A university gait laboratory needs a powered hip exoskeleton for its walking studies. Worn by an adult, it adds torque at both hips, forwards and backwards, while the wearer walks on a treadmill or along a corridor without a tether. The laboratory's own engineers will build it, write its controllers and alter it between studies, so they must be able to open and repair the drives themselves.

Wearers differ in build and change several times a day. Nobody may be held by a dead drive, and a side step must not strain the leg or bend the device for good. Pelvis and thigh movement must be recorded. Use is indoors and dry, at 10 to 30 °C. This is a premium research tool: performance and quick repair count for more than price, but ten a year can't carry costly tooling.

| Need | Target or limit |
|---|---|
| Volume | 10 a year |
| Peak torque at each hip | 18 N m |
| Continuous torque at each hip | at least 8 N m |
| Hip range from standing | at least 90° flexion, 25° extension |
| Leg speed to follow | 500°/s |
| Power off | wearer can still move both legs |
| Sideways leg movement | 4° each way, under 40 N at the thigh |
| Mass, complete | 4.5 kg |
| Width when worn, cables included | 620 mm, to pass between treadmill rails |
| Hip breadth to fit | 330 to 380 mm, set without tools |
| Thigh length adjustment | at least 20 mm |
| Supply | the laboratory's 22.2 V lithium packs |
| Walking time per pack | 45 minutes |
| Emergency stop | within the wearer's reach; cuts both drives even with one fault in its circuit |

## Design

I start with what the leg feels. If the lower cuff pushes 300 mm below the hip, 18 N m is 60 N there, or 65 N when the thigh link is set 24 mm shorter. That load reverses every stride. Everything from cuff to pelvis has to carry it, and all of it has to fit in 620 mm of width.

**A drive that the leg can turn**

A direct drive would be the easiest to push backwards. A motor with an 81 mm air gap and an 8 mm stack gives 2 N m, so 18 N m needs a stack of 72 mm. That adds 64 mm a side and takes the device past 680 mm. A small motor with a 50:1 reducer is slim, but the leg feels the rotor's drag multiplied by the ratio: each 0.02 N m at the rotor becomes 1 N m at the hip. At 9:1 it is 0.18.

So I take one planetary stage: sun 12, planets 42, ring 96, and 1 + 96/12 = 9. The 8 mm stack's 2 N m would become 18 before gear friction, so less would reach the hip. A 9 mm stack costs 1 mm of width and about 25 g a side. It gives 1.125 N m rated and 2.25 N m peak, which become 10.1 and 20.25, and the current is limited to 18 at the hip. At 89 rpm/V and 22.2 V the joint runs free at 1316°/s. The gears sit inside the stator's 60 mm bore, so the actuator is only 39.5 mm deep.

At peak the ring takes 16 N m, or 222 N at each planet. The gears are module 0.5 with 6 mm faces, in hardened steel. The 12-tooth sun is shifted by 0.3, which just avoids undercut. Each planet pin carries 18/3/0.0135 = 444 N. It is pressed into a 7075 carrier, and a slip-fit plate props its far end. Three spring pins on a 56 mm circle hold the ring at 190 N each.

**Which half turns**

With the housing on the pelvis, motor cables would stand still. But the thigh link would then start outside the actuator and have to crank back in by its whole depth. I turn it round: the output flange is bolted to the hip arm, and the housing swings with the thigh. The link is then a flat plate against the housing's inner face. The price is that the leads bend at every stride, so they are tied on both sides of a free loop.

One 40 x 52 x 7 ball bearing carries the joint. A 25 N sideways push at the cuff tips it with 7.5 N m, about 160 N each way across its 46 mm ball circle. In the shortest setting 36 N makes that 9.9 N m, and the bearing's play under it has to be measured before release.

**Sideways freedom without a hinge**

A hinge would have to pass the drive torque through its pins, with play at each reversal. For a few degrees I let the thigh plate bend. It is spring steel, 45 x 2 mm, with about 48 mm of straight strip free between housing and shell in the longest setting. It supplies about half the movement; arm and shell give the rest. For 5° in all, the plate's 2.5° takes 25 N at the cuff. In the shortest setting only 24 mm is free, and 5° takes about 36 N. Stress there is 36 N x 224 mm / 30 mm³ = 270 MPa, against a yield above 1000 in hardened spring steel. In the longest setting open screw holes lie in the free strip, and fatigue at their edges has still to be worked out.

**Hip arms and width setting**

Carbon laminate would make lighter arms, but need two moulds, one for each hand, for only twenty arms a year. I use 5 mm 7075 sheet, laser-cut and rolled round two bends of 50 mm outside radius. I estimate 100 MPa at the arm's edge and 125 at its cable-clip hole at peak torque. Both reverse, so they need a fatigue test.

Each arm ends in a slider in a channel of the printed lumbar mount, clamped by a cam lever with an M6 stud. Screws would hold as well, but need a tool for each wearer. To keep the 39.6 mm high slider flat against 18 N m, the stud needs at least 18/0.0198 = 910 N. The arms move 14 mm in and 24 mm out, which puts the hip pads 318 to 394 mm apart. Thigh length is set by four M3 screws in rows of holes: four positions, 8 mm apart.

**End stops**

Software limits the hip to 100° and 30°. One degree beyond, a milled lug on the thigh plate meets a rubber bumper in the hub. Peak torque is 445 N there, on 7.9 x 4.5 mm between the rounded corners: 12.5 MPa. That is high for rubber, so a grade has to be chosen for it and proved in a test.

**Printed and sewn pieces**

Hubs, thigh shells, lumbar mount, cage and cable holders are sintered in PA12. At ten sets a year this needs no moulds and allows hooks, cradles and insert bosses in one piece. The shells are 6 mm thick and 11 along the backbone that links bolts and cuff. Housings, carriers and spacers are turned and milled aluminium. Belts and straps are cut webbing with bought buckles, foam lies against the body, and the thigh straps close with hook tape.

**Power, stop and cables**

A 3.3 Ah pack and the computer ride on the back, where the shoulders carry them and the width levers stay free. A 30 A fuse feeds the interface board, and 15 A fuses feed the drives. The stop button on the chest has two contacts. Each holds one of two power switches in series, over its own cable, so one stuck switch or pinched cable can't keep the motors live. The computer tests both switches before each start.

Each driver board lies under its actuator's cover, with its MOSFETs cooled through a soft pad. Torque is read from motor current, as there is no torque sensor. The encoder sees only the rotor, so the joint is zeroed with the wearer standing. Three inertial sensors record pelvis and thighs.

**Building and opening it**

The output bearing goes into the front housing, then the finished carrier, stator and ring gear. The rotor follows: the sun's long journal finds its bearing before the magnets reach the stator. The lead guide is glued in above the rotor, and rear housing, driver and cover close the drive. Actuators, arms, plates and shells are bolted up into two legs. These go onto the lumbar mount, then come belts and pack. Cables are tied at the widest setting after swinging both hips, and the battery is connected last.

The driver comes out after six cover screws, its four own screws and some unsoldering. To lift the rotor, the lead guide must be broken out and replaced. It keeps the phase leads off a spinning rim, but quick repair needs a guide that unscrews, and that isn't drawn yet.

Stator and output bearing are bonded in with a medium-strength retaining compound, the kind for joints that must come apart again with heat and a press. It has little to hold: the stator's 2.25 N m is only 2.25/0.03 = 75 N round its bore. For the stator, the heat must go into the steel. Warmed alike by 100 °C, the aluminium boss would outgrow the stator's bore by 0.07 mm, and the gap between them is 0.04. The bearing sits inside the aluminium, so there it is the housing that must be heated, with the stator off: warmed alike by 100 °C, its bore outgrows the bearing by 0.06 mm.

**Check against the brief**

| Target | Verdict |
|---|---|
| 18 N m peak | To be tested: 2.25 x 9 = 20.25 before gear friction, which may take 11% of it; the current is limited to 18 at the hip |
| 8 N m continuous | To be tested: motor rating gives 10.1; heating in this housing, in a room at 30 °C, is unproven |
| 90° / 25° | Met: 100° / 30° |
| 500°/s | Met: 1316°/s unloaded; torque at speed to be tested |
| Legs free with power off | Drag to be tested; 9:1 and no brake. A MOSFET that fails short does brake the motor: if a trial shows that this holds the leg, the phases need a disconnect |
| 4° sideways under 40 N | To be tested: about 20 N longest, 29 N shortest; also that wide side steps leave no set |
| 4.5 kg | Missed: I estimate 5.1 kg, with metal arms and plates a large part of the excess. Will the laboratory accept that, or pay for the moulds for carbon arms? At the same 5 mm these save about 0.3 kg, so 4.8 would still be over the limit |
| 620 mm wide | Met: 526 over the covers at the widest setting, about 557 over the cables |
| 330 to 380 mm hips | Met: 318 to 394, no tools; clamp force to be tested |
| 20 mm thigh length | Met: 24 mm |
| 22.2 V pack | Open: the holder is drawn for a 6S pack of 118 x 48 x 44 mm with an XT60 plug. Do the laboratory's packs match? |
| 45 minutes | To be tested: 73 Wh allows 98 W on average |
| Stop despite one fault | To be tested by shorting each switch and cable; reach is met, with the button on the left of the chest |
| Drives open to repair | Met for the driver; missed for the rotor until its lead guide unscrews, and for the stator and output bearing, which are bonded in, until a trial shows that they come out. The compound's hold in a hot motor, and its release, are to be tested |
| Cost at ten a year | Not costed; no moulds needed, but ring gear and rotor hub are drawn for broaching, and their two special broaches must be priced against spark erosion |

**Glued where it should open**

I won't release the drives until their lead guide unscrews, and until a stator and an output bearing have been pressed out and the housing is fit to use again, nor the arms until the laboratory has answered on weight.

design.py (build123d, millimetres) builds the pieces and their assembly, and ends with product, the parts list, where each made piece names the folder of its shop programs. Its other words: bodies: what moves as one, the first standing still; joins: how the copies of a body hold; joints: a tree, each at 0 in the pose drawn; stops: copies that meet at the end of a range; couples: gears, screws, belts and cables; cables: drawn only; order: each copy with the way it comes from, and how far; show: about six seconds of the product at work; stands: false if it is held, hung or bolted down; mounted: what a wall, door or bench holds; slings: cloth or cord fast to two bodies; bends: pressed aside as the other moves; yearly: how many are made in a year; spec: the ratings, loads, sizes and flows of such a product; drives: what moves each axis; tools: tool points with their payload. Part 1 of 4:

FILE: design.py
"""Powered hip exoskeleton: two quasi-direct-drive hip joints on a lumbar frame, thigh shells, and an electronics backpack.

+x is rearward, -y the wearer's left. Handed pieces are drawn for the left side and mirrored.
"""
import functools
import math

from build123d import *


# ---------------------------------------------------------------- Stance
HIP_HEIGHT = 336  # above the lower edge of the thigh shells
PELVIS_TILT = 6  # the lumbar frame leans back
THIGH_SWING = 4  # the thigh plates hang behind plumb when the wearer stands
PACK_AT, PACK_TILT = (162, 0, 394), 5  # lower front edge of the cage, from the hip axis
FLEXION, EXTENSION, ABDUCTION = 100, 30, 5
FLEX_LINE = 55  # the hip arm bends this far above the drive axis
WIDTH_IN, WIDTH_OUT, LEVER_SWING = 14, 24, 90  # travel of each hip arm, and of the lever that frees it
MOTOR_TORQUE, HIP_SPEED = (1.125, 2.25), 1316  # N m rated and peak; degrees a second at 22.2 V
HIP_TORQUE = 18  # N m at the hip, to which the drivers limit the current

# ---------------------------------------------------------------- Actuator: z runs outward from the housing's front face
ACTUATOR_Y = 202
CASE_D, CASE_BORE, CASE_H = 98, 88.5, 22.5
CASE_FLOOR, CHANNEL_D, LEDGE_Z = 1.5, 79, 5
BOSS_D, BOSS_Z, LIP_BORE = 57, -2, 49
SCALLOP_R, SCALLOP_HALF, SCALLOP_CORNER = (37, 47.6), 15.5, 3.5
WINDOW_R, WINDOW = 36, (18, 7)  # lightening windows in the front face
STATIONS, MOUNT_PCD = 8, 85
RIM_PCD, RIM_SPREAD, RIM_THREAD, RIM_DRILL = 92.5, 4, 5, 7
RIM_Z, SPIGOT_BORE, SPIGOT_H = 25, 80, 1
BAY_D, BAY_BORE, BAY_TOP = 71, 68, 34
BAY_FLOOR, BAY_CORNER, PORT_W, PORT_Y = 23.7, 1.6, 35, 31.5
COVER_T, COVER_PCD, COVER_ANGLES = 3, 63, (0, 50, 130, 180, 240, 300)
COVER_NOTCH_W, COVER_NOTCH_H, COVER_THREAD, COVER_DRILL = 5, 2, 5.5, 7.5
COVER_RECESS_D, COVER_RECESS_H, LOBE_D = 54, 1.8, 5
BRIDGE_Y, FET_H, GAP_PAD = -16, 1, (30, 6, 1)  # the MOSFETs pass their heat through a soft pad to a boss of the cover
POST_AT, POST_D, SEAT_D, SEAT_TOP, SEAT_BORE = (21, 11), 5, 18, 26.9, 13.4  # board posts and rotor bearing seat
LEAD_GROOVE, LEAD_GROOVE_Z = (9, 20, 47.2), 24.2  # width, from and to radius; the stator's leads pass over the rotor here
GUIDE_W, GUIDE_FOOT, GUIDE_WALL, GUIDE_R, GUIDE_Z, GUIDE_END = 8.6, 18, 0.8, 44.4, 21.5, 27  # the trough that keeps them off the rotor
PHASE_WIRE, THERMISTOR_WIRE, LEAD_BEND = 1.8, 1.2, 3.5  # 18 AWG and a 30 AWG pair, in PTFE
EDGE = 0.3  # lead-in and edge break

# Planetary stage, 1 + 96 / 12 = 9 : 1
MODULE, SUN_TEETH, PLANET_TEETH, RING_TEETH, SHIFT, BACKLASH = 0.5, 12, 42, 96, 0.3, 0.03
PLANETS = 3
PLANET_R = MODULE * (SUN_TEETH + PLANET_TEETH) / 2
RATIO = 1 + RING_TEETH / SUN_TEETH
MESH_Z = (8.6, 15.1)
PLANET_Z, PLANET_FACE, PLANET_HUB_D, PLANET_ROOT = 6.85, 6, 12, 0.8
RING_PLAY, RING_SKIRT_BORE, RING_FLANGE, SKIRT_GAP = 0.02, 49.5, (63, 2), 0.05  # the flange is screwed down on its seat; the skirt shuts the bonded output bearing in
RING_PCD, RING_SCREWS, RING_PINS, RING_PIN = 56, 6, 3, (2, 8)  # spring pins take the ring's torque
SUN_SHAFT_D, SUN_PRESS, SUN_Z = 5, 0.03, (-5, 22.8)  # the long journal finds its bearing before the magnets reach the stator
SPLINE_BORE, SPLINE_PLAY, SPLINE_RELIEF, SPLINE_TOP = 5.3, 0.02, (7.6, 0.8), 20  # the sun's teeth run on into the rotor hub, and mesh there before its shank grips
TOOTH_LEAD = 0.5  # chamfer on the ends of teeth that meet unseen
# The sun's shoulder stands on the front bearing, and locates the rotor; a wave washer presses it there with 7 N, through the rear bearing, which slides in its seat
WAVE_WASHER, WAVE_FITTED, WAVE_SHOWN, WAVE_FREE, WAVES = (12.6, 14.8, 0.15), 0.6, 0.75, 1.2, 3
REAR_SEAT, NOSE_GAP = 15.02, 0.55  # the second: from the rotor hub to the planets' faces
MAIN_BEARING, MAIN_BEARING_Z = (40, 52, 7), -1  # bore, outside, width
FRONT_BEARING, FRONT_BEARING_Z = (4, 9, 4), 2.3
REAR_BEARING = (10, 15, 3)
NEEDLE_BEARING = (4, 8, 8)
PIN_D, PIN_L, PIN_Z = 4, 23.8, -6.6
PIN_SEAT = 3.97  # reamed H7: this grip alone retains the planet pins, DIN 5402 rollers, which are never over size
DOWEL_SEAT, NEEDLE_SEAT, FRONT_SEAT = 3.98, 7.985, 8.99  # bores that grip the dowels and the small bearings
PIN_SLIP, DOWEL_L = 4.02, 12  # the spacer slides off the pins, and its dowels out of the hip arm
PIN_END_SEAT = 4.03  # reamed H7: the carrier plate slips over all three pressed pins at once, and props their ends under load
SHIM = (4.1, 10, 0.2)
CARRIER_Z, CARRIER_D, CARRIER_VENT = (-2.5, 6.6), 43, 7
PILLAR_R, PILLAR_D, PILLAR_THREAD, PILLAR_DRILL = 17, 8, 6.5, 8.5
OUTPUT_PCD = 28
CARRIER_PLATE_T, CARRIER_PLATE_BORE = 2.2, 13

# Motor: 36 slots, 42 magnets
SLOTS, MAGNETS = 36, 42
STATOR_BORE, STATOR_YOKE_D, STATOR_D, STATOR_Z, STACK = 60, 63.6, 81, 7, 9
TOOTH_W, SHOE, COIL_R, COIL_BUILD = 2.2, (1, 5.4), (32.3, 39.2), 1.5
STATOR_SHOULDER_D = 62.5
ROTOR_D, ROTOR_BORE, ROTOR_Z, MAGNET = 87, 84, (6.5, 20.2), (1.2, 5, 9.5)
DISC_Z, DISC_EDGE, NOSE_D, JOURNAL_SHOULDER_D, JOURNAL_TOP = (19, 20.9), 0.5, 11, 11.4, 25.7
SPOKES, SPOKE_W, SPOKE_R, SPOKE_CORNER = 6, 6, (12, 38.5), 3.5
ENCODER_MAGNET = (6, 2.5)
DRIVER_D, DRIVER_Z, DRIVER_T, DRIVER_TAB = 57, 27.8, 1.2, (33.4, 30.4)
DRIVER_POWER_AT, DRIVER_SIGNAL_AT, PHASE_AT = (0, 31), ((-12, 29.6), (12, 29.6)), [(x, -23.5) for x in (-4.5, 0, 4.5)]
THERMISTOR_AT = (18, -18.5)

# ---------------------------------------------------------------- Hip joint and thigh link
PLATE_T, PLATE_W, PLATE_BLEND = 2, 45, 15
PLATE_SEAT, PLATE_SEAT_Z = 1, -100  # under its bolts it lies on a land of the shell, and bends clear of the rest
PLATE_SHOULDER, PLATE_TIP_W, PLATE_L = 128, 25, 145
HOLE_PITCH, HOLE_FIRST, CENTRE_HOLES, SIDE_HOLES, DIAMOND = 8, 82, 8, 4, 16
DIAMOND_Z = HOLE_FIRST + (CENTRE_HOLES - 1) * HOLE_PITCH - DIAMOND  # the longest of the four thigh lengths
HUB_D, HUB_T, HUB_GAP, HUB_SCREW_R, HUB_SCREW_ANGLES = 96, 14, 2, 31, (30, 150, 270)
HEAD_RELIEF = 0.5  # a ring in the hub's face clears the heads of the plate's screws
HUB_EAR = [(0, 0, 0), (3, -63, 10), (60, -35, 7), (46, -10, 0)]
EAR_WALL, EAR_POCKET = 3, 8
HUB_POCKETS, HUB_POCKET_R, HUB_POCKET_W, HUB_POCKET_H = (50, 170, 290), 29, 8, 11
# Hard stops: a lug on the thigh plate runs in a groove of the hub, and meets a rubber bumper just beyond each end of the hip's range
STOP_ANGLES, STOP_MARGIN, STOP_LUG_R, STOP_LUG_SPAN, STOP_H, STOP_PLAY = (247.5, 292.5), 1, (35.5, 45.4), 62, 7, 0.5
STOP_NOTCH, BUMPER_SPAN, BUMPER_T = (6.5, 3.5), 17, 6
SPACER_D, SPACER_BORE = 43, 18
ARM_T, ARM_Y, ARM_X = 5, ACTUATOR_Y - PLATE_T - HUB_GAP - HUB_T, 108
ARM_CORNER, ARM_ROLL = (315, 10, 174), 50  # azimuth, lean and distance of the facet between side and back
ARM_OUTLINE = [(-73, -6, 8), (3, -63, 10), (60, -35, 7), (47, -10, 14), (54, 24, 80), (103, 89, 100), (147, 129, 80), (206, 148, 6), (193, 237, 6), (84, 224, 14),
               (79, 131, 50), (8, 84, 40), (-14, 46, 20), (-67, 45, 8)]
ARM_WINDOWS, ARM_WINDOW_R, ARM_WINDOW_W = ((180, 240), (300, 330)), 33, 20  # between hub and pad
BELT_BOLTS, SPARE_BELT_HOLE, BRACE_SCREWS, EAR_SLOT = ((47, 65), (49, 81)), (51, 97), ((107, 166), (103, 206)), (-57, 20, 5, 40)
CLIP_AT, CLIP_TURN, CLIP_EYE = (88, 105), -85, (4.4, 1.8)  # a cable tie with a screw eye; the last: its hole and thickness
SHELL_T, SHELL_Y, SHELL_COUNTERBORE = 6, ACTUATOR_Y - PLATE_T - PLATE_SEAT, (7.6, 3.5)
SHELL_REAR, SHELL_CORNER, SHELL_FRONT, SHELL_INNER = (292, 0, 194), (225, -6, 183), (180, -2, 87), (140, 0, 14)
SHELL_ROLLS = (30, 60, 45, 40)
# The top edge dips behind the plate, to pass the hub's ear at the shortest thigh length
SHELL_OUTLINE = [(-46, -85, 9), (-26, -85, 20), (3, -97, 50), (36, -84, 12), (47, -84, 7), (47, -154, 6), (21, -154, 7), (8, -178, 90), (-16, -205, 70), (-58, -226, 80), (-87, -238, 24), (-88, -266, 8), (-57, -267, 6),
                 (-59, -334.5, 6), (-185, -337, 6), (-182, -260, 6), (-146, -262, 10), (-143, -205, 30), (-100, -186, 60), (-62, -170, 40), (-45, -153, 12)]
BACKBONE_T, LINER_T = 5, 3  # inside, the shell is thicker from its bolts to the cuff, and lined there
BACKBONE_NECK = [(6, -177, 90), (-17, -203, 70), (-57, -224, 80), (-89, -237, 24), (-90, -312, 10), (-142, -312, 10), (-141, -206, 28), (-99, -188, 60), (-61, -172, 40)]
BACKBONE_OUTLINE = [(-42, -152, 10), (-28, -146, 8), (-28, -99, 6), (24, -99, 6), (24, -144, 10), *BACKBONE_NECK]
LINER_OUTLINE = [(-40, -153, 3), (17, -153, 3), *BACKBONE_NECK]
STRAP_W, WEB_T, UPPER_STRAP_Z, LOWER_STRAP_Z = 50, 1.5, -119, -300
UPPER_HOOK_U, UPPER_BAR_U, LOWER_HOOK_U, LOWER_BAR_U = 36.5, -42.5, -68.5, -180
BAR_D, BAR_NOTCH = 8, (18, 52)
HOOK_L, HOOK_STEM, HOOK_TOP, HOOK_LIP, HOOK_Z, HOOK_BEVEL = 46, 8, 14, 3.5, (4.6, 10), (5, 1.5)
STRAP_SEAMS = (8, 10, 12, 14)  # rows of stitches beside each loop
LOOP_INSIDE, LOOP_BAR, LOOP_LIFT = (18, 51), 4, 0.3
THIGH_R, TAB_T, TAB_L, TAB_TURN, TAB_ENDS = 73, 2, 108, 76, (140, -42)  # the last: azimuth of each tab's tip
TAPE_L, TAPE_TURN = 82, 60
UPPER_ROUND = [(35, -122, 60), (21, -85, THIGH_R), (-13, -112, THIGH_R)]  # circles that the strap runs round
LOWER_ROUND = [(5, -115, 61), (23, -101, THIGH_R), (-6, -88, 58)]
SENSOR, SENSOR_HOLES, SENSOR_PAD = (13, 30, 1.6), 24, (18, 50, 5)
THIGH_SENSOR_AT = (-120, -272)
JUNCTION_AT, JUNCTION_TILT, JUNCTION, JUNCTION_LIFT = (-19, 16 - DIAMOND_Z), 30, (16, 48), 1.6
TIE, TIES_AT, TIE_RAIL = (2.5, 1.1), (3, -8), (3, 17)  # the junction is tied to a rail of the shell, and moves with it when the thigh length is set

# ---------------------------------------------------------------- Lumbar frame
LUMBAR_Z, LUMBAR_W, LUMBAR_H, LUMBAR_T, LUMBAR_PLAY = 176, 222, 68, 14, 0.2
LUMBAR_X = ARM_X + LUMBAR_PLAY
LUMBAR_BLOCK, LUMBAR_RIB = (100, 106), (36, 90, ARM_T + 4)
LUMBAR_BLEND, BLOCK_BLEND, RAIL_BLEND = 3, 1.5, 2
RAIL_H, RAIL_T, RAIL_Y, STUD_Y, STUD_D = 22, 5, (24, 100), 58, 6
TICKS, TICK_PITCH, TICK_FIRST, TICK, TICK_Z = 10, 7, 27, (1, 7, 0.7), 21
SLIDER, SLIDER_STUD, SLIDER_HOLES, SLIDER_CORNER = (46, 39.6, 9), 3, (30, 24), 4
BLOCK, BLOCK_AT, BLOCK_FLANGE, BLOCK_SCREWS = (34, 14, 24), (27, 38), (9, 4), 27
POWER_PAIR, SIGNAL_PAIR, POWER_PAIR_AT, SIGNAL_PAIR_AT = (10.2, 26, 5.2), (20, 22, 6), 18, 9
PELVIS_SENSOR_Z = -28
CAM_R, CAM_THROW, CAM_W, BARREL_D, SADDLE, STUD_REACH = 8, 1, 14, 9, (18, 3), 20
LEVER_BLADE = [(3, 7.5), (22, 10), (40, 19), (55, 22), (68, 20), (70, 13), (55, 15), (42, 12), (22, 3), (5, -4)]
PAD_T, LUMBAR_PAD, HIP_PAD_D, HIP_PAD_T = 10, (150, 100), 92, 6
BRACE_T, BRACE_SIDE, BRACE_FRONT, BRACE_ROLLS = 2, (3, 176), (-3, 108), (45, 100)
BRACE_OUTLINE = [(-55, 128, 15), (100, 124, 500), (195, 111, 400), (280, 112, 150), (357, 147, 3), (355, 231, 3), (230, 230, 900), (100, 238, 900), (-55, 238, 15)]
SEAM = (1, 0.3)  # width and depth of a seam in cloth
BRACE_SEAMS, BRACE_HEM = 11, 0.03  # between its woven ribs; the hem, as a share of its height
BRACE_SEAM_SPANS = [(-38, 127, 238), (100, 124, 238), (195, 111, 233), (280, 113, 230), (352, 145, 231)]  # along the brace, and its edges there
BRACE_TAB_OUTLINE = [(-45, 138, 3), (196, 128, 42), (196, 218, 42), (-45, 228, 3)]
STRIP, STRIP_RECESS, BACKING_T = (63, 23, 5), (17, 1.5), 2
# The brace's screws end inside sleeve nuts, whose flat heads lie toward the wearer under a pad
SLEEVE_NUT, SLEEVE_HEAD, SLEEVE_HOLE, SLEEVE_ROOM, WAIST_PAD_T = (6, 10, 7.5), (12, 1.5), 6.2, 0.5, 10  # the first: diameter, length, thread
BELT_W, BELT_Z, BELT_FRONT, BELT_CORNER, BELT_ROLLS = 38, 77, 110, (235, 0, 158), (15, 90)
TAIL_FRONT, TAIL_RETURN, TAIL_FLARE = (211, 14, 163), (125, 0, 25), (296, 31, 199)
BELT_RUN = [(70, 70.5, 0), (11, BELT_Z, 200)]  # from the bolts forward
TAIL_RUN = [(-304, BELT_Z, 60), (-398, 170, 200), (-495, 227, 70), (-611, 213, 0)]  # the left half goes on as the free end
# The belt's webbing comes ribbed from the loom; its ribs are drawn only on the faces and along the spans that lie outward
RIB, RIB_PITCH, BELT_RIBS, TAIL_RIBS = (1, 0.2), 4, (3, 275), (380, 722)
HIP_STRAP_W, HIP_BUCKLE_Y, HIP_TAIL_L, WEB_FOLD = 38, -104, 150, 1.6

# ---------------------------------------------------------------- Backpack: x rearward from the back plate, z up from the cage's lower edge
CAGE, CAGE_WALL = (84, 124, 114), 3
CAGE_SILL, CAGE_WINDOW_TOP = 5, 77  # the side windows clear the computer's ports
LUG, LUG_PITCH = (4, 11, 12), 70  # cage and battery holder are screwed on from behind
CAGE_WINDOWS = [[(9, 7), (26, 7), (56, 35), (56, 50)], [(48, 7), (64, 7), (119, 59), (119, 74)], [(86, 7), (102, 7), (119, 24), (119, 40)],
                [(5, 26), (56, 70), (56, 84), (5, 41)], [(5, 61), (57, 108), (41, 108), (5, 77)], [(5, 94), (21, 108), (5, 108)],
                [(64, 45), (88, 66), (88, 108), (80, 108), (64, 93)], [(96, 73), (119, 92), (119, 108), (96, 87)]]
HOLDER, HOLDER_Z, HOLDER_WALL = (52, 124, 54), -36, 2.5
HOLDER_NOTCH, HOLDER_NOTCH_PITCH = (12, 32), 30  # open to the mouth, so that the holder passes the battery's leads
HOLDER_SLOTS, HOLDER_SLOT_PITCH, HOLDER_DIAMONDS, HOLDER_DIAMOND_PITCH = 12, 10, 8, 14.5
BATTERY, BATTERY_PAD = (44, 118, 48), (8, 90, 36)  # the pad is squeezed by a third, and gives when the pack swells
BALANCE_PLUG, BALANCE_PLUG_AT = (17.3, 5.7, 7.5), (165, 104, 335)  # JST XH 7-way, for the charger
BACK_PLATE, BACK_PLATE_Z = (5, 148, 186), 25
STITCH_D, STITCH_ROWS, STITCH_PITCH, STITCHES = 2, 106, 8, 20
BACK_PAD, BACK_PAD_Z, PANEL_T = (8, 156, 256), 4, 2
COMPUTER, COMPUTER_HOLES, COMPUTER_X, STANDOFF_L = (79, 100, 1.6), (58, 86), 5, 35  # Jetson Orin Nano carrier
DC_JACK, DC_BARREL, DC_GRIP, CAN_HEADER_AT = (33, 5.5), (5.5, 9.5), (9, 24), (-35, 33)  # 5.5 x 2.5 barrel plug; the carrier's CAN pads J17
INTERFACE_T, SOCKET_INSET = 1.6, 0.8
# Socket, edge, and place along it; each duty has a socket of its own size, so that no plug fits another's
INTERFACE = {"battery": ("Battery", 1, 29), "left motor": ("Power", -1, -27), "right motor": ("Power", 1, -27), "left bus": ("Bus", -1, -15.5), "right bus": ("Bus", 1, -15.5),
             "left sensor": ("Signal", -1, -6.5), "right sensor": ("Signal", 1, -6.5), "pelvis sensor": ("Signal", 1, 3.5), "computer power": ("Supply", 1, 14),
             "stop": ("Stop", -1, 7), "computer": ("Computer", -1, 21)}
CHEST_Z, CHEST_W, CHEST_DEPTH, CHEST_ROLLS, KEEPER_X = -99, 316, 260, (88, 80), -118
KEEPER, KEEPER_BAR, KEEPER_Z = (23, 58, 3), 3.3, (-2.5, 4.3)
WING_TURN, WING_SEAMS, SHOULDER_SEAMS = 30, (82, 108), (174, 178)
WINGS_OUTLINE = [(-114, -125, 2), (114, -125, 2), (114, -72, 2), (76, -50, 10), (-76, -50, 10), (-114, -72, 2)]
SHOULDER_W, SHOULDER_FACETS = 40, ((34, 57, 120), (90, 205, 62), (152, 294, 62))  # lean, distance, radius of the roll before it
LOCK_Y, LOCK_Z, LOCK_BAR, SHOULDER_TAIL_L, RISER_FOLD = -70, 0, 5, 150, 4.6  # a ladder lock on a short riser sets each shoulder strap
SHOULDER_RUN = [(-44, 85, 0, 64), (-58, 130, 150, 62), (-98, 200, 150), (-112, 300, 150), (-100, 420, 150), (LOCK_Y, 530, 150)]
STOP_BOX, STOP_BOX_Z, STOP_BODY, STOP_LUGS = (30, 30, 48), -94, 28, (4, 8, 6)
STOP_WIRE_HOLES = (2.8, 8, -43)  # diameter, pitch and height; each cable is knotted behind its hole, and its joints are sleeved and sealed

# ---------------------------------------------------------------- Strain relief: before each plug a tie is drawn tight on the bare wires, and holds them to the frame
BUNDLE = {"left pack": 7, "right pack": 6.5, "trunk": 8.6, "hip": 7.4, "motor": 5.8, "stop": 4.2}  # the wires as squeezed, by a twentieth
LEAD_TIE, LEAD_TIE_HEAD = (3.6, 1.2), (6.4, 6.2, 4.6)
CRADLE_L, CRADLE_BRIDGE, TUNNEL = 9, 2.5, (4.2, 1.8)  # a printed cradle for the bundle, over a tunnel for its tie
PACK_TIE_AT, BLOCK_TIE_Y = (7.5, 26), 2  # on each side of the cage, and under each connector block
TRUNK_TIE_AT, TRUNK_TIE_LEAN, TRUNK_POST = (56, 48), 45, (28, 50)  # on a post between the connector blocks
ANCHOR_T, ANCHOR_TIE_Y, ANCHOR_EAR, ANCHOR_END = 3, 52, 3.5, (10, 2.5)  # a tab on the actuator's two upper M3 holes
KEEPER_TIE_X, BRAID_GAP = 5, 8  # the braid ends this far from a tie

# ---------------------------------------------------------------- Standard parts
CLEAR = {2: 2.4, 2.5: 2.9, 3: 3.4, 4: 4.5, 5: 5.5, 6: 6.6}
PITCH = {2: 0.4, 2.5: 0.45, 3: 0.5, 4: 0.7, 5: 0.8, 6: 1}
KEY = {2: 1.5, 2.5: 2, 3: 2.5, 4: 3}
CAP_HEAD = {2: 3.8, 2.5: 4.5, 3: 5.5, 4: 7}
BUTTON_HEAD = {3: (5.7, 1.65, 2), 4: (7.6, 2.2, 2.5), 5: (9.5, 2.75, 3)}  # across, high, key
SINK = 2.24  # ISO 10642 head, in diameters
NUT = {3: (5.5, 2.4, 4), 4: (7, 3.2, 5)}  # ISO 10511: across flats, hexagon, overall
WASHER = {3: (3.2, 7, 0.5), 4: (4.3, 9, 0.8)}  # ISO 7089
BUCKLE = {38: (43.5, 8.5, 63, 41, 4, 4, 1.5, 7.5), 50: (57, 10, 78, 51, 4.6, 5, 1.8, 9)}  # width, thickness, length, socket, slot, bar, wall, mouth
GH_WAYS = {"Bus": 3, "Signal": 4, "Supply": 5, "Stop": 6, "Computer": 7}
SOCKET = {"Battery": (15.6, 12, 8.2), "Power": (9.9, 9, 5), **{kind: (3.25 + 1.25 * ways, 4.05, 4.25) for kind, ways in GH_WAYS.items()}}  # XT60PW, XT30PW and JST GH
GRIP = {"Battery": 10, "Power": 8, **dict.fromkeys(GH_WAYS, 3)}  # how far each plug stands out
SOCKET_PINS = {"Battery": (((-3.6, -16.4), (3.6, -16.4)), 2.7), "Power": (((2.5, -13.1), (-2.5, -13.1)), 1.9)}  # from the middle of the mouth, and their holes
HEADER_PITCH, HEADER_PIN, HEADER_PLUG_L = 2.54, (0.64, 6), 14
UP = (Align.CENTER, Align.CENTER, Align.MIN)
DOWN = (Align.CENTER, Align.CENTER, Align.MAX)


# ================================================================ Sketching and forming aids
def polar(radius, angle):
    return radius * math.cos(math.radians(angle)), radius * math.sin(math.radians(angle))


def rounded(corners):
    """A closed outline through corners (x, y, radius)."""
    with BuildSketch() as outline:
        with BuildLine():
            Polyline([c[:2] for c in corners], close=True)
        make_face()
        for x, y, radius in corners:
            if radius:
                fillet(outline.vertices().sort_by_distance((x, y, 0))[0], radius)
    face = outline.face()
    return face if face.normal_at().Z > 0 else -face


def pierced(outline, holes):
    """A flat pattern with its holes (u, v, diameter)."""
    with BuildSketch() as blank:
        add(outline)
        for u, v, d in holes:
            with Locations((u, v)):
                Circle(d / 2, mode=Mode.SUBTRACT)
    return blank.face()


def turned(profile):
    """A solid of revolution about z through (diameter, z) or (diameter, z, chamfer)."""
    with BuildPart() as part:
        with BuildSketch(Plane.XZ) as section:
            with BuildLine():
                Polyline([(p[0] / 2, p[1]) for p in profile], close=True)
            make_face()
            for d, z, *edge in profile:
                if edge:
                    chamfer(section.vertices().sort_by_distance((d / 2, z, 0))[0], edge[0])
        revolve(axis=Axis.Z)
    return part.part


def sleeve(bore, outside, length):
    return turned([(bore, 0), (outside, 0), (outside, length), (bore, length)])


def tapped(d, thread, drill):
    """A blind tapped hole, from z = 0 down."""
    core = d - PITCH[d]
    return turned([(0, 0), (d, 0), (d, -thread), (core, -thread), (core, -drill), (0, -drill - 0.3 * core)])


def gear_outline(teeth, shift, thinning, root, tip):
    """Involute teeth at 20 degrees between the radii root and tip, one of them on +x."""
    pressure = math.radians(20)
    base = MODULE * teeth / 2 * math.cos(pressure)
    involute = lambda a: math.tan(a) - a
    half = lambda r: math.degrees((math.pi / 2 + 2 * shift * math.tan(pressure) - thinning / MODULE) / teeth + involute(pressure) - involute(math.acos(min(base / r, 1))))
    foot = max(root, base)
    radii = [foot + (tip - foot) * (k / 4) ** 1.5 for k in range(5)]
    edges = []
    for at in (360 * k / teeth for k in range(teeth)):
        for side in (-1, 1):
            edges.append(Edge.make_spline([Vector(polar(r, at + side * half(r))) for r in radii]))
            if root < foot:
                edges.append(Edge.make_line(*(polar(r, at + side * half(r)) for r in (root, foot))))
        edges.append(Edge.make_three_point_arc(*(polar(tip, at + k * half(tip)) for k in (-1, 0, 1))))
        edges.append(Edge.make_three_point_arc(*(polar(root, at + a) for a in (half(root), 180 / teeth, 360 / teeth - half(root)))))
    face = Face(Wire(edges))
    return face if face.normal_at().Z > 0 else -face


def facet(azimuth, lean, distance):
    """A plane that faces outward at an azimuth about z, and leans in at the top."""
    level, rise = polar(1, lean)
    out = Vector(*polar(level, azimuth), rise)
    return Plane(out * distance, x_dir=(*polar(1, azimuth + 90), 0), z_dir=out)


class Wall:
    """A wall of one thickness that runs over facets, rolled from each into the next.

    The facets are its outer face, or lie proud beneath it. Each wing lists (facet, radius) going away from the base facet; a
    negative radius is hollow. Outlines and places on it are given in the flat: u along it and v up, as on the base facet.
    """

    def __init__(self, base, thickness, *wings, proud=0.0):
        self.thickness, rise = thickness, proud - thickness / 2
        self.base, self.wings = base.offset(rise), []
        for wing in wings:
            on, rolls = self.base, []
            for plane, radius in wing:
                normal, way = on.to_local_coords(on.origin + plane.z_dir), -1 if radius > 0 else 1
                angle, toward = math.acos(normal.Z), Vector(normal.X, normal.Y).normalized()
                corner = toward * ((plane.offset(rise).origin - on.origin).dot(plane.z_dir) / math.sin(angle))
                across, radius = toward * -way, abs(radius + rise)
                start = corner - across * radius * math.tan(angle / 2)
                axis = Axis(on.from_local_coords(start + Vector(0, 0, way * radius)), on.from_local_coords(across.cross(Vector(0, 0, way))) - on.origin)
                rolls.append(dict(on=on, start=start, across=across, radius=radius, way=way, axis=axis, length=radius * angle))
                on = rolls[-1]["next"] = self.tangent(rolls[-1], radius * angle)
            self.wings.append(rolls)

    @staticmethod
    def tangent(roll, run):
        axis = roll["axis"]
        turn = Pos(axis.position) * Location((0, 0, 0), axis.direction, math.degrees(run / roll["radius"])) * Pos(-axis.position)
        return Plane(turn * roll["on"].location * Pos(roll["across"] * -run))

    def at(self, u, v, out=0.0):
        """The place (u, v) on the outer face, with z outward."""
        plane = self.base
        for rolls in self.wings:
            for roll in rolls:
                run = (Vector(u, v) - roll["start"]).dot(roll["across"])
                if run <= 0:
                    break
                plane = self.tangent(roll, min(run, roll["length"]))
        return plane.location * Pos(u, v, self.thickness / 2 + out)

    def flat(self, point, u=0.0, v=0.0):
        """Where a point on or near the wall lies in the flat."""
        for _ in range(30):
            off = Plane(self.at(u, v)).to_local_coords(Vector(point))
            u, v = u + 0.7 * off.X, v + 0.7 * off.Y
        return u, v

    def seam(self, start, end, size=SEAM, inside=False):
        """The groove of a seam that runs straight in the flat, on the outer face or the inner."""
        (ua, va), (ub, vb) = start[:2], end[:2]
        heading = Rot(0, 0, math.degrees(math.atan2(vb - va, ub - ua)))
        places = [self.at(ua + (ub - ua) * k / 4, va + (vb - va) * k / 4, -self.thickness * inside) * heading * Plane.YZ.location for k in range(5)]
        section, run = Face.make_rect(size[0], 2 * size[1]), places[-1].position - places[0].position
        if abs(run.length - math.hypot(ub - ua, vb - va)) < 1e-6:
            return Solid.extrude(places[0] * section, run)
        return Solid.make_loft([place * section.outer_wire() for place in places])

    def rolled(self, patch, roll):
        def curve(edge, out):
            points = [edge @ (k / 10) for k in range(11)]
            return Edge.make_spline([self.tangent(roll, (p - roll["start"]).dot(roll["across"])).from_local_coords((p.X, p.Y, out)) for p in points])

        axis, before = roll["axis"], self.tangent(roll, -1)
        fence = Shell([Face.make_surface_from_curves(curve(e, -self.thickness), curve(e, self.thickness)) for e in patch.edges()])
        section = Plane(before.from_local_coords(roll["start"] - roll["across"]), x_dir=axis.direction, z_dir=axis.direction.cross(before.z_dir))
        sector = Solid.revolve(Face.make_rect(2000, self.thickness, section), math.degrees((roll["length"] + 2) / roll["radius"]), axis)
        return min(sector.split(fence, keep=Keep.ALL), key=lambda s: s.bounding_box().diagonal)

    def solid(self, outline):
        def parted(faces, roll, run):
            line = Plane(roll["start"] + roll["across"] * run, z_dir=roll["across"])
            pieces = [f for face in faces for f in face.split(line, keep=Keep.ALL)]
            return [[f for f in pieces if side * line.to_local_coords(f.center()).Z > 0] for side in (-1, 1)]

        def level(faces, plane):
            return [Solid.extrude(plane.offset(-self.thickness / 2) * face, plane.z_dir * self.thickness) for face in faces]

        parts, middle = [], [outline]
        for rolls in self.wings:
            middle, wing = parted(middle, rolls[0], 0)
            for roll, after in zip(rolls, rolls[1:] + [None]):
                patches, wing = parted(wing, roll, roll["length"])
                parts += [self.rolled(patch, roll) for patch in patches]
                patches, wing = parted(wing, after, 0) if after else (wing, [])
                parts += level(patches, roll["next"])
        faces = [f for part in level(middle, self.base) + parts for f in part.faces()]
        corners = [sorted(tuple(round(c, 2) + 0 for c in v) for v in f.vertices()) for f in faces]
        return Solid(Shell([f for f, c in zip(faces, corners) if corners.count(c) == 1]))


def runs(circles):
    """The straight runs of a strap round circles (x, y, radius): anticlockwise, clockwise if the radius is negative, to a point if it is 0."""
    found = []
    for (xa, ya, ra), (xb, yb, rb) in zip(circles, circles[1:]):
        heading = math.degrees(math.atan2(yb - ya, xb - xa) - math.asin((rb - ra) / math.hypot(xb - xa, yb - ya)))
        right = Vector(polar(1, heading - 90))
        found.append((Vector(xa, ya) + right * ra, Vector(xb, yb) + right * rb, right))
    return found


def band(circles, width, seams=()):
    """Webbing that stands on edge along those runs; seams cross the right face of the second run, so far from its start."""
    straight = runs(circles)
    with BuildPart() as part:
        with BuildSketch():
            with BuildLine():
                for side in (-WEB_T / 2, WEB_T / 2):
                    for a, b, right in straight:
                        Line(a + right * side, b + right * side)
                    for (a, b, right), (c, _, onward) in zip(straight, straight[1:]):
                        TangentArc(b + right * side, c + onward * side, tangent=b - a)
                for end, right in (straight[0][::2], straight[-1][1:]):
                    Line(end - right * WEB_T / 2, end + right * WEB_T / 2)
            make_face()
        extrude(amount=width / 2, both=True)
        a, b, right = straight[1]
        for along in seams:
            with Locations(Plane(a + (b - a).normalized() * along + right * WEB_T / 2, x_dir=b - a, z_dir=right)):
                Box(SEAM[0], width, 2 * SEAM[1], mode=Mode.SUBTRACT)
    return part.part


def opposite(place):
    """The right-hand place of a piece that is symmetric about its own YZ plane."""
    flip, plane = lambda v: Vector(v.X, -v.Y, v.Z), Plane(place)
    return Plane(flip(plane.origin), x_dir=-flip(plane.x_dir), z_dir=flip(plane.z_dir)).location


def both(*places):
    return [*places, *map(opposite, places)]


def cradle(bundle, foot):
    """It bears a bundle that runs along y, and reaches foot under the floor of its tunnel."""
    with BuildPart() as part:
        with Locations((0, 0, -cradle_height(bundle) - foot)):
            Box(bundle, CRADLE_L, cradle_height(bundle) + foot - 0.35 * bundle, align=UP)
        Cylinder(bundle / 2, CRADLE_L, rotation=(90, 0, 0), mode=Mode.SUBTRACT)
        with Locations((0, 0, -cradle_height(bundle))):
            Box(bundle, *TUNNEL, align=UP, mode=Mode.SUBTRACT)
    return part.part


def cradle_height(bundle):
    return TUNNEL[1] + CRADLE_BRIDGE + bundle / 2


def mirrored(part):
    with BuildPart() as other:
        add(part)
        mirror(about=Plane.XZ, mode=Mode.REPLACE)
    return other.part


# ================================================================ Actuator
FLIP = Rot(180, 0, 0)
STATION_ANGLES = [360 * (k + 0.5) / STATIONS for k in range(STATIONS)]
MOUNT_HOLES = [polar(MOUNT_PCD / 2, a) for a in STATION_ANGLES]
RIM_HOLES = [polar(RIM_PCD / 2, a + side * RIM_SPREAD) for a in STATION_ANGLES for side in (-1, 1)]
COVER_HOLES = [polar(COVER_PCD / 2, a) for a in COVER_ANGLES]
POST_HOLES = [(i * POST_AT[0], k * POST_AT[1]) for i, k in ((1, 1), (-1, 1), (-1, -1), (1, -1))]
PIN_HOLES = [polar(PLANET_R, 90 + 360 * k / PLANETS) for k in range(PLANETS)]
PILLAR_HOLES = [polar(PILLAR_R, 30 + 360 * k / PLANETS) for k in range(PLANETS)]
OUTPUT_HOLES = [polar(OUTPUT_PCD / 2, 60 * k) for k in range(6)]
RING_HOLES = [polar(RING_PCD / 2, 360 * k / RING_SCREWS) for k in range(RING_SCREWS)]
RING_PIN_HOLES = [polar(RING_PCD / 2, 30 + 360 * k / RING_PINS) for k in range(RING_PINS)]
DOWEL_HOLES = [polar(OUTPUT_PCD / 2, a) for a in (30, 150)]
RING_D, RING_SEAT_Z = MAIN_BEARING[1], STATOR_Z + STACK + 0.1  # bearing and ring gear share one bore; the ring's flange just clears the stator
RING_TOP = RING_SEAT_Z + RING_FLANGE[1]
MAIN_BEARING_TOP = MAIN_BEARING_Z + MAIN_BEARING[2]
SUN_SHOULDER_Z, REAR_BEARING_TOP = FRONT_BEARING_Z + FRONT_BEARING[2], CASE_H + REAR_BEARING[2]
SPRING_SEAT_Z = REAR_BEARING_TOP + WAVE_FITTED
NOSE_Z = PLANET_Z + NEEDLE_BEARING[2] + NOSE_GAP
COVER_TOP = BAY_TOP + COVER_T
DRIVER_TOP = DRIVER_Z + DRIVER_T
COVER_BOSS_Z = DRIVER_TOP + FET_H + GAP_PAD[2]
SPACER_Z = ARM_Y - ACTUATOR_Y


def on_face(holes, z, turn=Rot(0, 0, 0)):
    return [Pos(x, y, z) * turn for x, y in holes]


def scallop():
    """What is milled from the housing's wall between two screw stations."""
    with BuildSketch() as pocket:
        Circle(SCALLOP_R[1])
        Circle(SCALLOP_R[0], mode=Mode.SUBTRACT)
        Polygon((0, 0), polar(CASE_D, -SCALLOP_HALF), polar(CASE_D, SCALLOP_HALF), align=None, mode=Mode.INTERSECT)
        fillet(pocket.vertices(), SCALLOP_CORNER)
    return pocket.face()


def front_window():
    with BuildSketch() as window:
        with Locations((WINDOW_R, 0)):
            SlotOverall(*WINDOW, rotation=90)
    return window.face()


def make_front_housing():
    with BuildPart() as housing:
        add(turned([(LIP_BORE, BOSS_Z), (BOSS_D, BOSS_Z, EDGE), (BOSS_D, 0), (CASE_D, 0, EDGE), (CASE_D, CASE_H), (CASE_BORE, CASE_H, EDGE), (CASE_BORE, LEDGE_Z),
                    (CHANNEL_D, LEDGE_Z), (CHANNEL_D, CASE_FLOOR), (STATOR_SHOULDER_D, CASE_FLOOR), (STATOR_SHOULDER_D, STATOR_Z), (STATOR_BORE - 0.04, STATOR_Z),
                    (STATOR_BORE - 0.04, RING_SEAT_Z, EDGE), (RING_D, RING_SEAT_Z, EDGE), (RING_D, MAIN_BEARING_Z), (LIP_BORE, MAIN_BEARING_Z)]))
        with BuildSketch(Plane.XY.offset(CASE_FLOOR)):
            with PolarLocations(0, STATIONS):
                add(scallop())
        extrude(amount=CASE_H, mode=Mode.SUBTRACT)
        with BuildSketch():
            with PolarLocations(0, STATIONS):
                add(front_window())
        extrude(amount=CASE_FLOOR, mode=Mode.SUBTRACT)
        with Locations(*MOUNT_HOLES):
            Cylinder(3 / 2, LEDGE_Z, align=UP, mode=Mode.SUBTRACT)
        with Locations(*on_face(RIM_HOLES, CASE_H), *on_face(RING_HOLES, RING_SEAT_Z)):
            add(tapped(2, RIM_THREAD, RIM_DRILL), mode=Mode.SUBTRACT)
        with Locations(*on_face(RING_PIN_HOLES, RING_SEAT_Z)):
            Hole(RING_PIN[0] / 2, depth=RIM_DRILL)
    return housing.part


def driver_bay():
    """The room for the driver board, between the lobes that take the cover screws."""
    with BuildSketch() as bay:
        Circle(BAY_BORE / 2)
        with Locations(*[Rot(0, 0, a) * Pos(COVER_PCD / 2 + LOBE_D / 2, 0) for a in COVER_ANGLES]):
            SlotCenterToCenter(LOBE_D, LOBE_D, mode=Mode.SUBTRACT)
        fillet([v for v in bay.vertices() if abs(Vector(v).length - BAY_BORE / 2) < 0.01 and all((Vector(v) - Vector(polar(BAY_BORE / 2, a))).length > 1 for a in COVER_ANGLES)], BAY_CORNER)
    return bay.face()


def lead_groove():
    width, inner, outer = LEAD_GROOVE
    with BuildSketch() as groove:
        with Locations((0, -(inner + outer) / 2)):
            RectangleRounded(width, outer - inner, BAY_CORNER)
    return groove.face()


def make_lead_guide():
    """Bonded into the lowest scallop once the rotor is in; its arm lies in the rear housing's groove."""
    outer, top, inner_bend = SCALLOP_R[1] - 0.05, GUIDE_Z + GUIDE_WALL + PHASE_WIRE, LEAD_BEND - PHASE_WIRE / 2
    knee = top - LEAD_BEND - PHASE_WIRE / 2
    with BuildPart() as guide:
        with BuildSketch(Plane.XY.offset(CASE_FLOOR)):
            Circle(outer)
            with Locations((0, -GUIDE_R)):
                Rectangle(GUIDE_FOOT, outer, align=(Align.CENTER, Align.MAX), mode=Mode.INTERSECT)
        extrude(amount=knee - CASE_FLOOR)
        with BuildSketch(Plane.YZ):
            back = GUIDE_R + GUIDE_WALL + PHASE_WIRE
            add(rounded([(-GUIDE_R, LEDGE_Z, 0), (-back, LEDGE_Z, 0), (-back, top, top - knee), (-GUIDE_END, top, 0), (-GUIDE_END, GUIDE_Z, 0), (-GUIDE_R, GUIDE_Z, inner_bend - GUIDE_WALL)]))
        extrude(amount=GUIDE_W / 2, both=True)
        with BuildSketch(Plane.YZ):  # the leads come in under the rotor
            floor = GUIDE_Z + GUIDE_WALL
            add(rounded([(0, 0, 0), (0, ROTOR_Z[0] - 0.5, 0), (-GUIDE_R - GUIDE_WALL, ROTOR_Z[0] - 0.5, 0), (-GUIDE_R - GUIDE_WALL, floor, inner_bend), (0, floor, 0), (0, BAY_TOP, 0),
                         (-CASE_D, BAY_TOP, 0), (-CASE_D, 0, 0)]))
        extrude(amount=GUIDE_W / 2 - GUIDE_WALL, both=True, mode=Mode.SUBTRACT)
    return guide.part

def make_rear_housing():
    with BuildPart() as housing:
        add(turned([(REAR_SEAT, CASE_H, EDGE), (SPIGOT_BORE, CASE_H), (SPIGOT_BORE, CASE_H - SPIGOT_H), (CASE_BORE - 0.06, CASE_H - SPIGOT_H, EDGE), (CASE_BORE - 0.06, CASE_H),
                    (CASE_D, CASE_H), (CASE_D, RIM_Z, EDGE), (BAY_D, RIM_Z), (BAY_D, BAY_TOP), (SEAT_BORE, BAY_TOP), (SEAT_BORE, SPRING_SEAT_Z), (REAR_SEAT, SPRING_SEAT_Z)]))
        with BuildSketch(Plane.XY.offset(BAY_FLOOR)):
            add(driver_bay())
            Circle(SEAT_D / 2, mode=Mode.SUBTRACT)
            with Locations(*POST_HOLES):
                Circle(POST_D / 2, mode=Mode.SUBTRACT)
        extrude(amount=BAY_TOP, mode=Mode.SUBTRACT)
        with Locations((0, 0, SEAT_TOP)):
            Cylinder(SEAT_D / 2 + 1, BAY_TOP, align=UP, mode=Mode.SUBTRACT)
        with Locations(*on_face(POST_HOLES, DRIVER_Z)):
            Cylinder(POST_D / 2 + 1, BAY_TOP, align=UP, mode=Mode.SUBTRACT)
        with Locations((0, PORT_Y, RIM_Z)):  # the port for the plugs
            Box(PORT_W, 12, BAY_TOP, align=UP, mode=Mode.SUBTRACT)
        with BuildSketch(Plane.XY.offset(LEAD_GROOVE_Z)):
            add(lead_groove())
        extrude(amount=-CASE_H, mode=Mode.SUBTRACT)
        with Locations(*on_face(RIM_HOLES, RIM_Z)):
            CounterSinkHole(CLEAR[2] / 2, SINK * 2 / 2, depth=5, counter_sink_angle=90)
        with Locations(*on_face(MOUNT_HOLES, RIM_Z)):
            Cylinder(3 / 2, 5, align=DOWN, mode=Mode.SUBTRACT)
        with Locations(*on_face(POST_HOLES, DRIVER_Z)):
            Cylinder(2 / 2, 7, align=DOWN, mode=Mode.SUBTRACT)
        with Locations(*on_face(COVER_HOLES, BAY_TOP)):
            add(tapped(2, COVER_THREAD, COVER_DRILL), mode=Mode.SUBTRACT)
    return housing.part


def cover_notch():
    with BuildSketch() as notch:
        with Locations((COVER_PCD / 2 + COVER_NOTCH_W, 0)):
            SlotCenterToCenter(2 * COVER_NOTCH_W, COVER_NOTCH_W)
    return notch.face()


def cover_recess():
    with BuildSketch() as recess:
        Circle(COVER_RECESS_D / 2)
        with Locations((0, BRIDGE_Y + GAP_PAD[1])):
            Rectangle(BAY_D, BAY_D, align=(Align.CENTER, Align.MAX), mode=Mode.SUBTRACT)
        fillet(recess.vertices().group_by(Axis.Y)[0], 6)
    return recess.face()


def cover_boss():
    with BuildSketch() as boss:
        with Locations((0, BRIDGE_Y)):
            RectangleRounded(*GAP_PAD[:2], 1)
    return boss.face()


def make_gap_pad():
    with BuildPart() as pad:
        extrude(cover_boss(), amount=GAP_PAD[2], dir=(0, 0, -1))
    return pad.part


def make_driver_cover():
    with BuildPart() as cover:
        add(turned([(0, BAY_TOP), (BAY_D, BAY_TOP), (BAY_D, COVER_TOP, EDGE), (0, COVER_TOP)]))
        with BuildSketch(Plane.XY.offset(BAY_TOP)):
            add(cover_recess())
        extrude(amount=COVER_RECESS_H, mode=Mode.SUBTRACT)
        with BuildSketch(Plane.XY.offset(BAY_TOP)):
            add(cover_boss())
        extrude(amount=COVER_BOSS_Z - BAY_TOP)
        with Locations((0, PORT_Y, BAY_TOP)):
            Box(BAY_D, BAY_D, COVER_T, align=(Align.CENTER, Align.MIN, Align.MIN), mode=Mode.SUBTRACT)
        with BuildSketch(Plane.XY.offset(COVER_TOP)):
            with Locations(*[Rot(0, 0, a) for a in COVER_ANGLES]):
                add(cover_notch())
        extrude(amount=-COVER_NOTCH_H, mode=Mode.SUBTRACT)
        with Locations(*on_face(COVER_HOLES, BAY_TOP)):
            Cylinder(CLEAR[2] / 2, COVER_T, align=UP, mode=Mode.SUBTRACT)
    return cover.part


ANCHOR_HOLES = [hole for hole in MOUNT_HOLES if hole[1] > BAY_D / 2]
ANCHOR_TIE = Pos(0, ANCHOR_TIE_Y, RIM_Z + ANCHOR_T + BUNDLE["motor"] / 2)


def make_lead_anchor():
    """It lies on the housing's rim, under the plugs; the tie goes round its neck."""
    (x, y), neck, (wide, long) = ANCHOR_HOLES[0], BUNDLE["motor"] / 2, ANCHOR_END
    low, high = ANCHOR_TIE_Y - TUNNEL[0] / 2, ANCHOR_TIE_Y + TUNNEL[0] / 2
    half = [(x + ANCHOR_EAR, y - ANCHOR_EAR, 3), (x + ANCHOR_EAR, y + ANCHOR_EAR, 3), (wide / 2, low, 1), (neck, low, 0), (neck, high, 0), (wide / 2, high, 1), (wide / 2, high + long, 1)]
    with BuildPart() as anchor:
        extrude(rounded(half + [(-a, b, r) for a, b, r in reversed(half)]), amount=ANCHOR_T)
        with Locations(*ANCHOR_HOLES):
            Hole(CLEAR[3] / 2)
    return anchor.part


def make_carrier():
    low, high = CARRIER_Z
    seat = MAIN_BEARING[0]
    with BuildPart() as carrier:
        add(turned([(CARRIER_VENT, low), (seat, low, EDGE), (seat, MAIN_BEARING_TOP), (CARRIER_D, MAIN_BEARING_TOP), (CARRIER_D, high), (FRONT_SEAT, high, EDGE),
                    (FRONT_SEAT, FRONT_BEARING_Z), (CARRIER_VENT, FRONT_BEARING_Z)]))
        with Locations(*on_face(PILLAR_HOLES, high)):
            Cylinder(PILLAR_D / 2, MESH_Z[1] - high, align=UP)
        with Locations(*on_face(PILLAR_HOLES, MESH_Z[1])):
            add(tapped(2.5, PILLAR_THREAD, PILLAR_DRILL), mode=Mode.SUBTRACT)
        with Locations(*on_face(PIN_HOLES, low)):
            Cylinder(PIN_SEAT / 2, high - low, align=UP, mode=Mode.SUBTRACT)
        with Locations(*on_face(OUTPUT_HOLES, low)):  # tapped M4
            Cylinder(4 / 2, high - low, align=UP, mode=Mode.SUBTRACT)
    return carrier.part


def make_carrier_plate():
    with BuildPart() as plate:
        add(turned([(CARRIER_PLATE_BORE, 0), (CARRIER_D, 0), (CARRIER_D, CARRIER_PLATE_T, EDGE), (CARRIER_PLATE_BORE, CARRIER_PLATE_T)]))
        with Locations(*on_face(PIN_HOLES, CARRIER_PLATE_T)):
            Hole(PIN_END_SEAT / 2)
        with Locations(*on_face(PILLAR_HOLES, CARRIER_PLATE_T)):
            CounterSinkHole(CLEAR[2.5] / 2, SINK * 2.5 / 2, counter_sink_angle=90)
    return plate.part


SUN_TIP_D = MODULE * (SUN_TEETH + 2 + 2 * SHIFT)
PLANET_TIP_D = MODULE * (PLANET_TEETH + 2 - 2 * SHIFT)
RING_TIP_D = MODULE * (RING_TEETH - 2 - 2 * SHIFT)
TOOTH_DEPTH = 2.25 * MODULE


def make_sun():
    shank = SUN_SHAFT_D + SUN_PRESS
    with BuildPart() as sun:
        with BuildSketch(Plane.XY.offset(MESH_Z[0])):
            add(gear_outline(SUN_TEETH, SHIFT, BACKLASH, SUN_TIP_D / 2 - TOOTH_DEPTH, SUN_TIP_D / 2))
        extrude(amount=SPLINE_TOP - MESH_Z[0])
        add(turned([(0, MESH_Z[0]), (SUN_TIP_D + 1, MESH_Z[0], TOOTH_LEAD + 0.5), (SUN_TIP_D + 1, SPLINE_TOP, TOOTH_LEAD + 0.5), (0, SPLINE_TOP)]), mode=Mode.INTERSECT)
        add(turned([(0, SUN_Z[0]), (FRONT_BEARING[0], SUN_Z[0], TOOTH_LEAD), (FRONT_BEARING[0], SUN_SHOULDER_Z), (SUN_SHAFT_D, SUN_SHOULDER_Z), (SUN_SHAFT_D, SPLINE_TOP),
                    (shank, SPLINE_TOP), (shank, SUN_Z[1], EDGE), (0, SUN_Z[1])]))
    return sun.part


def make_planet():
    length = NEEDLE_BEARING[2]
    with BuildPart() as planet:
        add(turned([(NEEDLE_SEAT, 0, EDGE), (PLANET_HUB_D, 0), (PLANET_HUB_D, length - PLANET_FACE), (PLANET_TIP_D + 1, length - PLANET_FACE),
                    (PLANET_TIP_D + 1, length, TOOTH_LEAD + 0.5), (NEEDLE_SEAT, length)]))
        fillet(planet.edges().filter_by(GeomType.CIRCLE).filter_by(lambda e: abs(e.radius - PLANET_HUB_D / 2) < 0.01).sort_by(Axis.Z)[-1], PLANET_ROOT)
        extrude(gear_outline(PLANET_TEETH, -SHIFT, BACKLASH, PLANET_TIP_D / 2 - TOOTH_DEPTH, PLANET_TIP_D / 2), amount=length, mode=Mode.INTERSECT)
    return planet.part


def ring_teeth():
    """The broach's section: the gaps of the ring gear."""
    return gear_outline(RING_TEETH, -SHIFT, -BACKLASH, RING_TIP_D / 2, RING_TIP_D / 2 + TOOTH_DEPTH)


def make_ring_gear():
    outside, foot = RING_D - RING_PLAY, MAIN_BEARING_TOP + SKIRT_GAP
    with BuildPart() as ring:
        add(turned([(RING_SKIRT_BORE, foot), (outside, foot, EDGE), (outside, RING_SEAT_Z), (RING_FLANGE[0], RING_SEAT_Z), (RING_FLANGE[0], RING_TOP),
                    (RING_SKIRT_BORE, RING_TOP), (RING_SKIRT_BORE, MESH_Z[1]), (RING_TIP_D - 1, MESH_Z[1]), (RING_TIP_D - 1, MESH_Z[0]), (RING_SKIRT_BORE, MESH_Z[0])]))
        extrude(Pos(0, 0, MESH_Z[0]) * ring_teeth(), amount=MESH_Z[1] - MESH_Z[0], mode=Mode.SUBTRACT)
        with Locations(*on_face(RING_HOLES, RING_TOP)):
            CounterSinkHole(CLEAR[2] / 2, SINK * 2 / 2, depth=RING_FLANGE[1], counter_sink_angle=90)
        with Locations(*on_face(RING_PIN_HOLES, RING_TOP)):
            Hole(RING_PIN[0] / 2, depth=RING_FLANGE[1])
    return ring.part


def hub_spline():
    """The broach's section: the sun's teeth, with play."""
    return gear_outline(SUN_TEETH, SHIFT, BACKLASH - SPLINE_PLAY, SPLINE_BORE / 2, SUN_TIP_D / 2 + 0.05)


def rotor_window():
    with BuildSketch() as window:
        Circle(SPOKE_R[1])
        Circle(SPOKE_R[0], mode=Mode.SUBTRACT)
        with Locations((SPOKE_W / 2 / math.sin(math.pi / SPOKES), 0)):
            Polygon((0, 0), polar(ROTOR_D, -180 / SPOKES), polar(ROTOR_D, 180 / SPOKES), align=None, mode=Mode.INTERSECT)
        fillet(window.vertices(), SPOKE_CORNER)
    return window.face()


def make_rotor_hub():
    pocket_d, pocket_z, relief_z = ENCODER_MAGNET[0] + 0.1, JOURNAL_TOP - ENCODER_MAGNET[1], SPLINE_TOP - SPLINE_RELIEF[1]
    with BuildPart() as hub:
        add(turned([(SPLINE_RELIEF[0], NOSE_Z), (NOSE_D, NOSE_Z), (NOSE_D, DISC_Z[0]), (ROTOR_BORE - 0.06, DISC_Z[0], EDGE), (ROTOR_BORE - 0.06, ROTOR_Z[1]), (ROTOR_D, ROTOR_Z[1]),
                    (ROTOR_D, DISC_Z[1], DISC_EDGE), (JOURNAL_SHOULDER_D, DISC_Z[1]), (JOURNAL_SHOULDER_D, CASE_H), (REAR_BEARING[0], CASE_H), (REAR_BEARING[0], JOURNAL_TOP, EDGE),
                    (pocket_d, JOURNAL_TOP), (pocket_d, pocket_z), (SUN_SHAFT_D, pocket_z), (SUN_SHAFT_D, SPLINE_TOP), (SPLINE_RELIEF[0], SPLINE_TOP), (SPLINE_RELIEF[0], relief_z),
                    (SPLINE_BORE - 0.1, relief_z), (SPLINE_BORE - 0.1, NOSE_Z + TOOTH_LEAD)]))
        extrude(Pos(0, 0, NOSE_Z) * hub_spline(), amount=relief_z - NOSE_Z, mode=Mode.SUBTRACT)
        with BuildSketch(Plane.XY.offset(DISC_Z[0])):
            with PolarLocations(0, SPOKES):
                add(rotor_window())
        extrude(amount=DISC_Z[1] - DISC_Z[0], mode=Mode.SUBTRACT)
    return hub.part


def make_output_spacer():
    with BuildPart() as spacer:  # its rim pilots on the output flange and bears on the bearing's inner ring
        add(turned([(SPACER_BORE, SPACER_Z), (SPACER_D, SPACER_Z, EDGE), (SPACER_D, MAIN_BEARING_Z), (MAIN_BEARING[0] + 0.06, MAIN_BEARING_Z, EDGE), (MAIN_BEARING[0] + 0.06, CARRIER_Z[0]),
                    (SPACER_BORE, CARRIER_Z[0])]))
        with Locations(*OUTPUT_HOLES):
            Hole(CLEAR[4] / 2, depth=-SPACER_Z)
        with Locations(*PIN_HOLES):
            Hole(PIN_SLIP / 2, depth=-SPACER_Z)
        with Locations(*DOWEL_HOLES):
            Hole(DOWEL_SEAT / 2, depth=-SPACER_Z)
    return spacer.part


def make_driver_board():
    with BuildPart() as board:
        with BuildSketch() as outline:
            Circle(DRIVER_D / 2)
            Rectangle(*DRIVER_TAB, align=(Align.CENTER, Align.MIN))
            fillet([v for v in outline.vertices() if v.Y > 1], 1)
            with Locations(*POST_HOLES):
                Circle(2.2 / 2, mode=Mode.SUBTRACT)
        extrude(amount=DRIVER_T)
    return board.part


def make_stator_core():
    with BuildPart() as core:
        with BuildSketch():
            Circle(STATOR_YOKE_D / 2)
            with PolarLocations(STATOR_D / 2, SLOTS):
                Rectangle((STATOR_D - STATOR_BORE) / 2, TOOTH_W, align=(Align.MAX, Align.CENTER))
                Rectangle(*SHOE, align=(Align.MAX, Align.CENTER))
            Circle(STATOR_BORE / 2, mode=Mode.SUBTRACT)
        extrude(amount=STACK)
    return core.part


def make_stator_windings():
    with BuildPart() as coil:
        with BuildSketch(Plane.YZ.offset(COIL_R[0])):
            with Locations((0, STACK / 2)):
                RectangleRounded(TOOTH_W + 2 * COIL_BUILD, STACK + 2 * COIL_BUILD + 1, COIL_BUILD)
                Rectangle(TOOTH_W, STACK, mode=Mode.SUBTRACT)
        extrude(amount=COIL_R[1] - COIL_R[0])
    with BuildPart() as windings:
        with PolarLocations(0, SLOTS):
            add(coil.part)
        with Locations((0, 0, -COIL_BUILD - 1)):  # the links from coil to coil
            add(sleeve(2 * COIL_R[0] + 1, 2 * COIL_R[0] + 7, 1))
    return windings.part


def make_magnet_ring():
    with BuildPart() as ring:
        with Locations((0, 0, ROTOR_Z[0])):
            add(sleeve(ROTOR_BORE, ROTOR_D, ROTOR_Z[1] - ROTOR_Z[0]))
        with Locations((0, 0, STATOR_Z + STACK / 2)):
            with PolarLocations(ROTOR_BORE / 2, MAGNETS):
                Box(*MAGNET, align=(Align.MAX, Align.CENTER, Align.CENTER))
    return ring.part


def bearing_ring(size, outer):
    """A small shielded ball bearing; the outer ring is drawn with its balls and shields."""
    bore, outside, width = size
    if outer:
        return turned([(bore + 1.9, 0), (outside, 0, 0.3), (outside, width, 0.3), (bore + 1.9, width)])
    return sleeve(bore, bore + 1.6, width)


def make_rotor_spring():
    """A wave washer with its crests on z = 0, drawn a little into the bearing that it presses."""
    *diameters, thick = WAVE_WASHER
    height = lambda angle: (WAVE_SHOWN - thick) * (math.cos(math.radians(WAVES * angle)) - 1) / 2
    edges = [Edge.make_spline([(*polar(d / 2, a), height(a)) for a in range(0, 360, 10)], periodic=True) for d in diameters]
    with BuildPart() as washer:
        extrude(Face.make_surface_from_curves(*edges), amount=thick, dir=(0, 0, -1))
    return washer.part


def main_bearing_ring(outer):
    bore, outside, width = MAIN_BEARING
    low, high = (outside - 4.2, outside) if outer else (bore, bore + 4.2)
    with BuildPart() as ring:
        add(turned([(low, 0, 0.15), (high, 0, 0.15), (high, width, 0.15), (low, width, 0.15)]))
        with Locations((0, 0, width / 2)):
            Torus((bore + outside) / 4, 1.56, mode=Mode.SUBTRACT)
    return ring.part


def make_main_bearing_balls():
    with BuildPart() as balls:
        with Locations((0, 0, MAIN_BEARING[2] / 2 - 0.6)):
            add(sleeve(sum(MAIN_BEARING[:2]) / 2 - 1, sum(MAIN_BEARING[:2]) / 2 + 1, 2.4))
        with Locations((0, 0, MAIN_BEARING[2] / 2)):
            with PolarLocations(sum(MAIN_BEARING[:2]) / 4, 28):
                Sphere(1.5)
    return balls.part


def make_needle_cup():
    bore, outside, length = NEEDLE_BEARING
    return turned([(bore + 0.6, 0), (outside, 0, 0.3), (outside, length, 0.3), (bore + 0.6, length), (bore + 0.6, length - 0.5), (outside - 1, length - 0.5), (outside - 1, 0.5), (bore + 0.6, 0.5)])


def make_needles():
    bore, _, length = NEEDLE_BEARING
    with BuildPart() as needles:
        with Locations((0, 0, 0.6)):
            add(sleeve(bore + 0.9, bore + 2.25, length - 1.2))
        with Locations((0, 0, length / 2)):
            with PolarLocations((bore + 1.5) / 2, 8):
                Cylinder(0.74, length - 2.2)
    return needles.part


def rod(d, length, edge):
    return turned([(0, 0), (d, 0, edge), (d, length, edge), (0, length)])
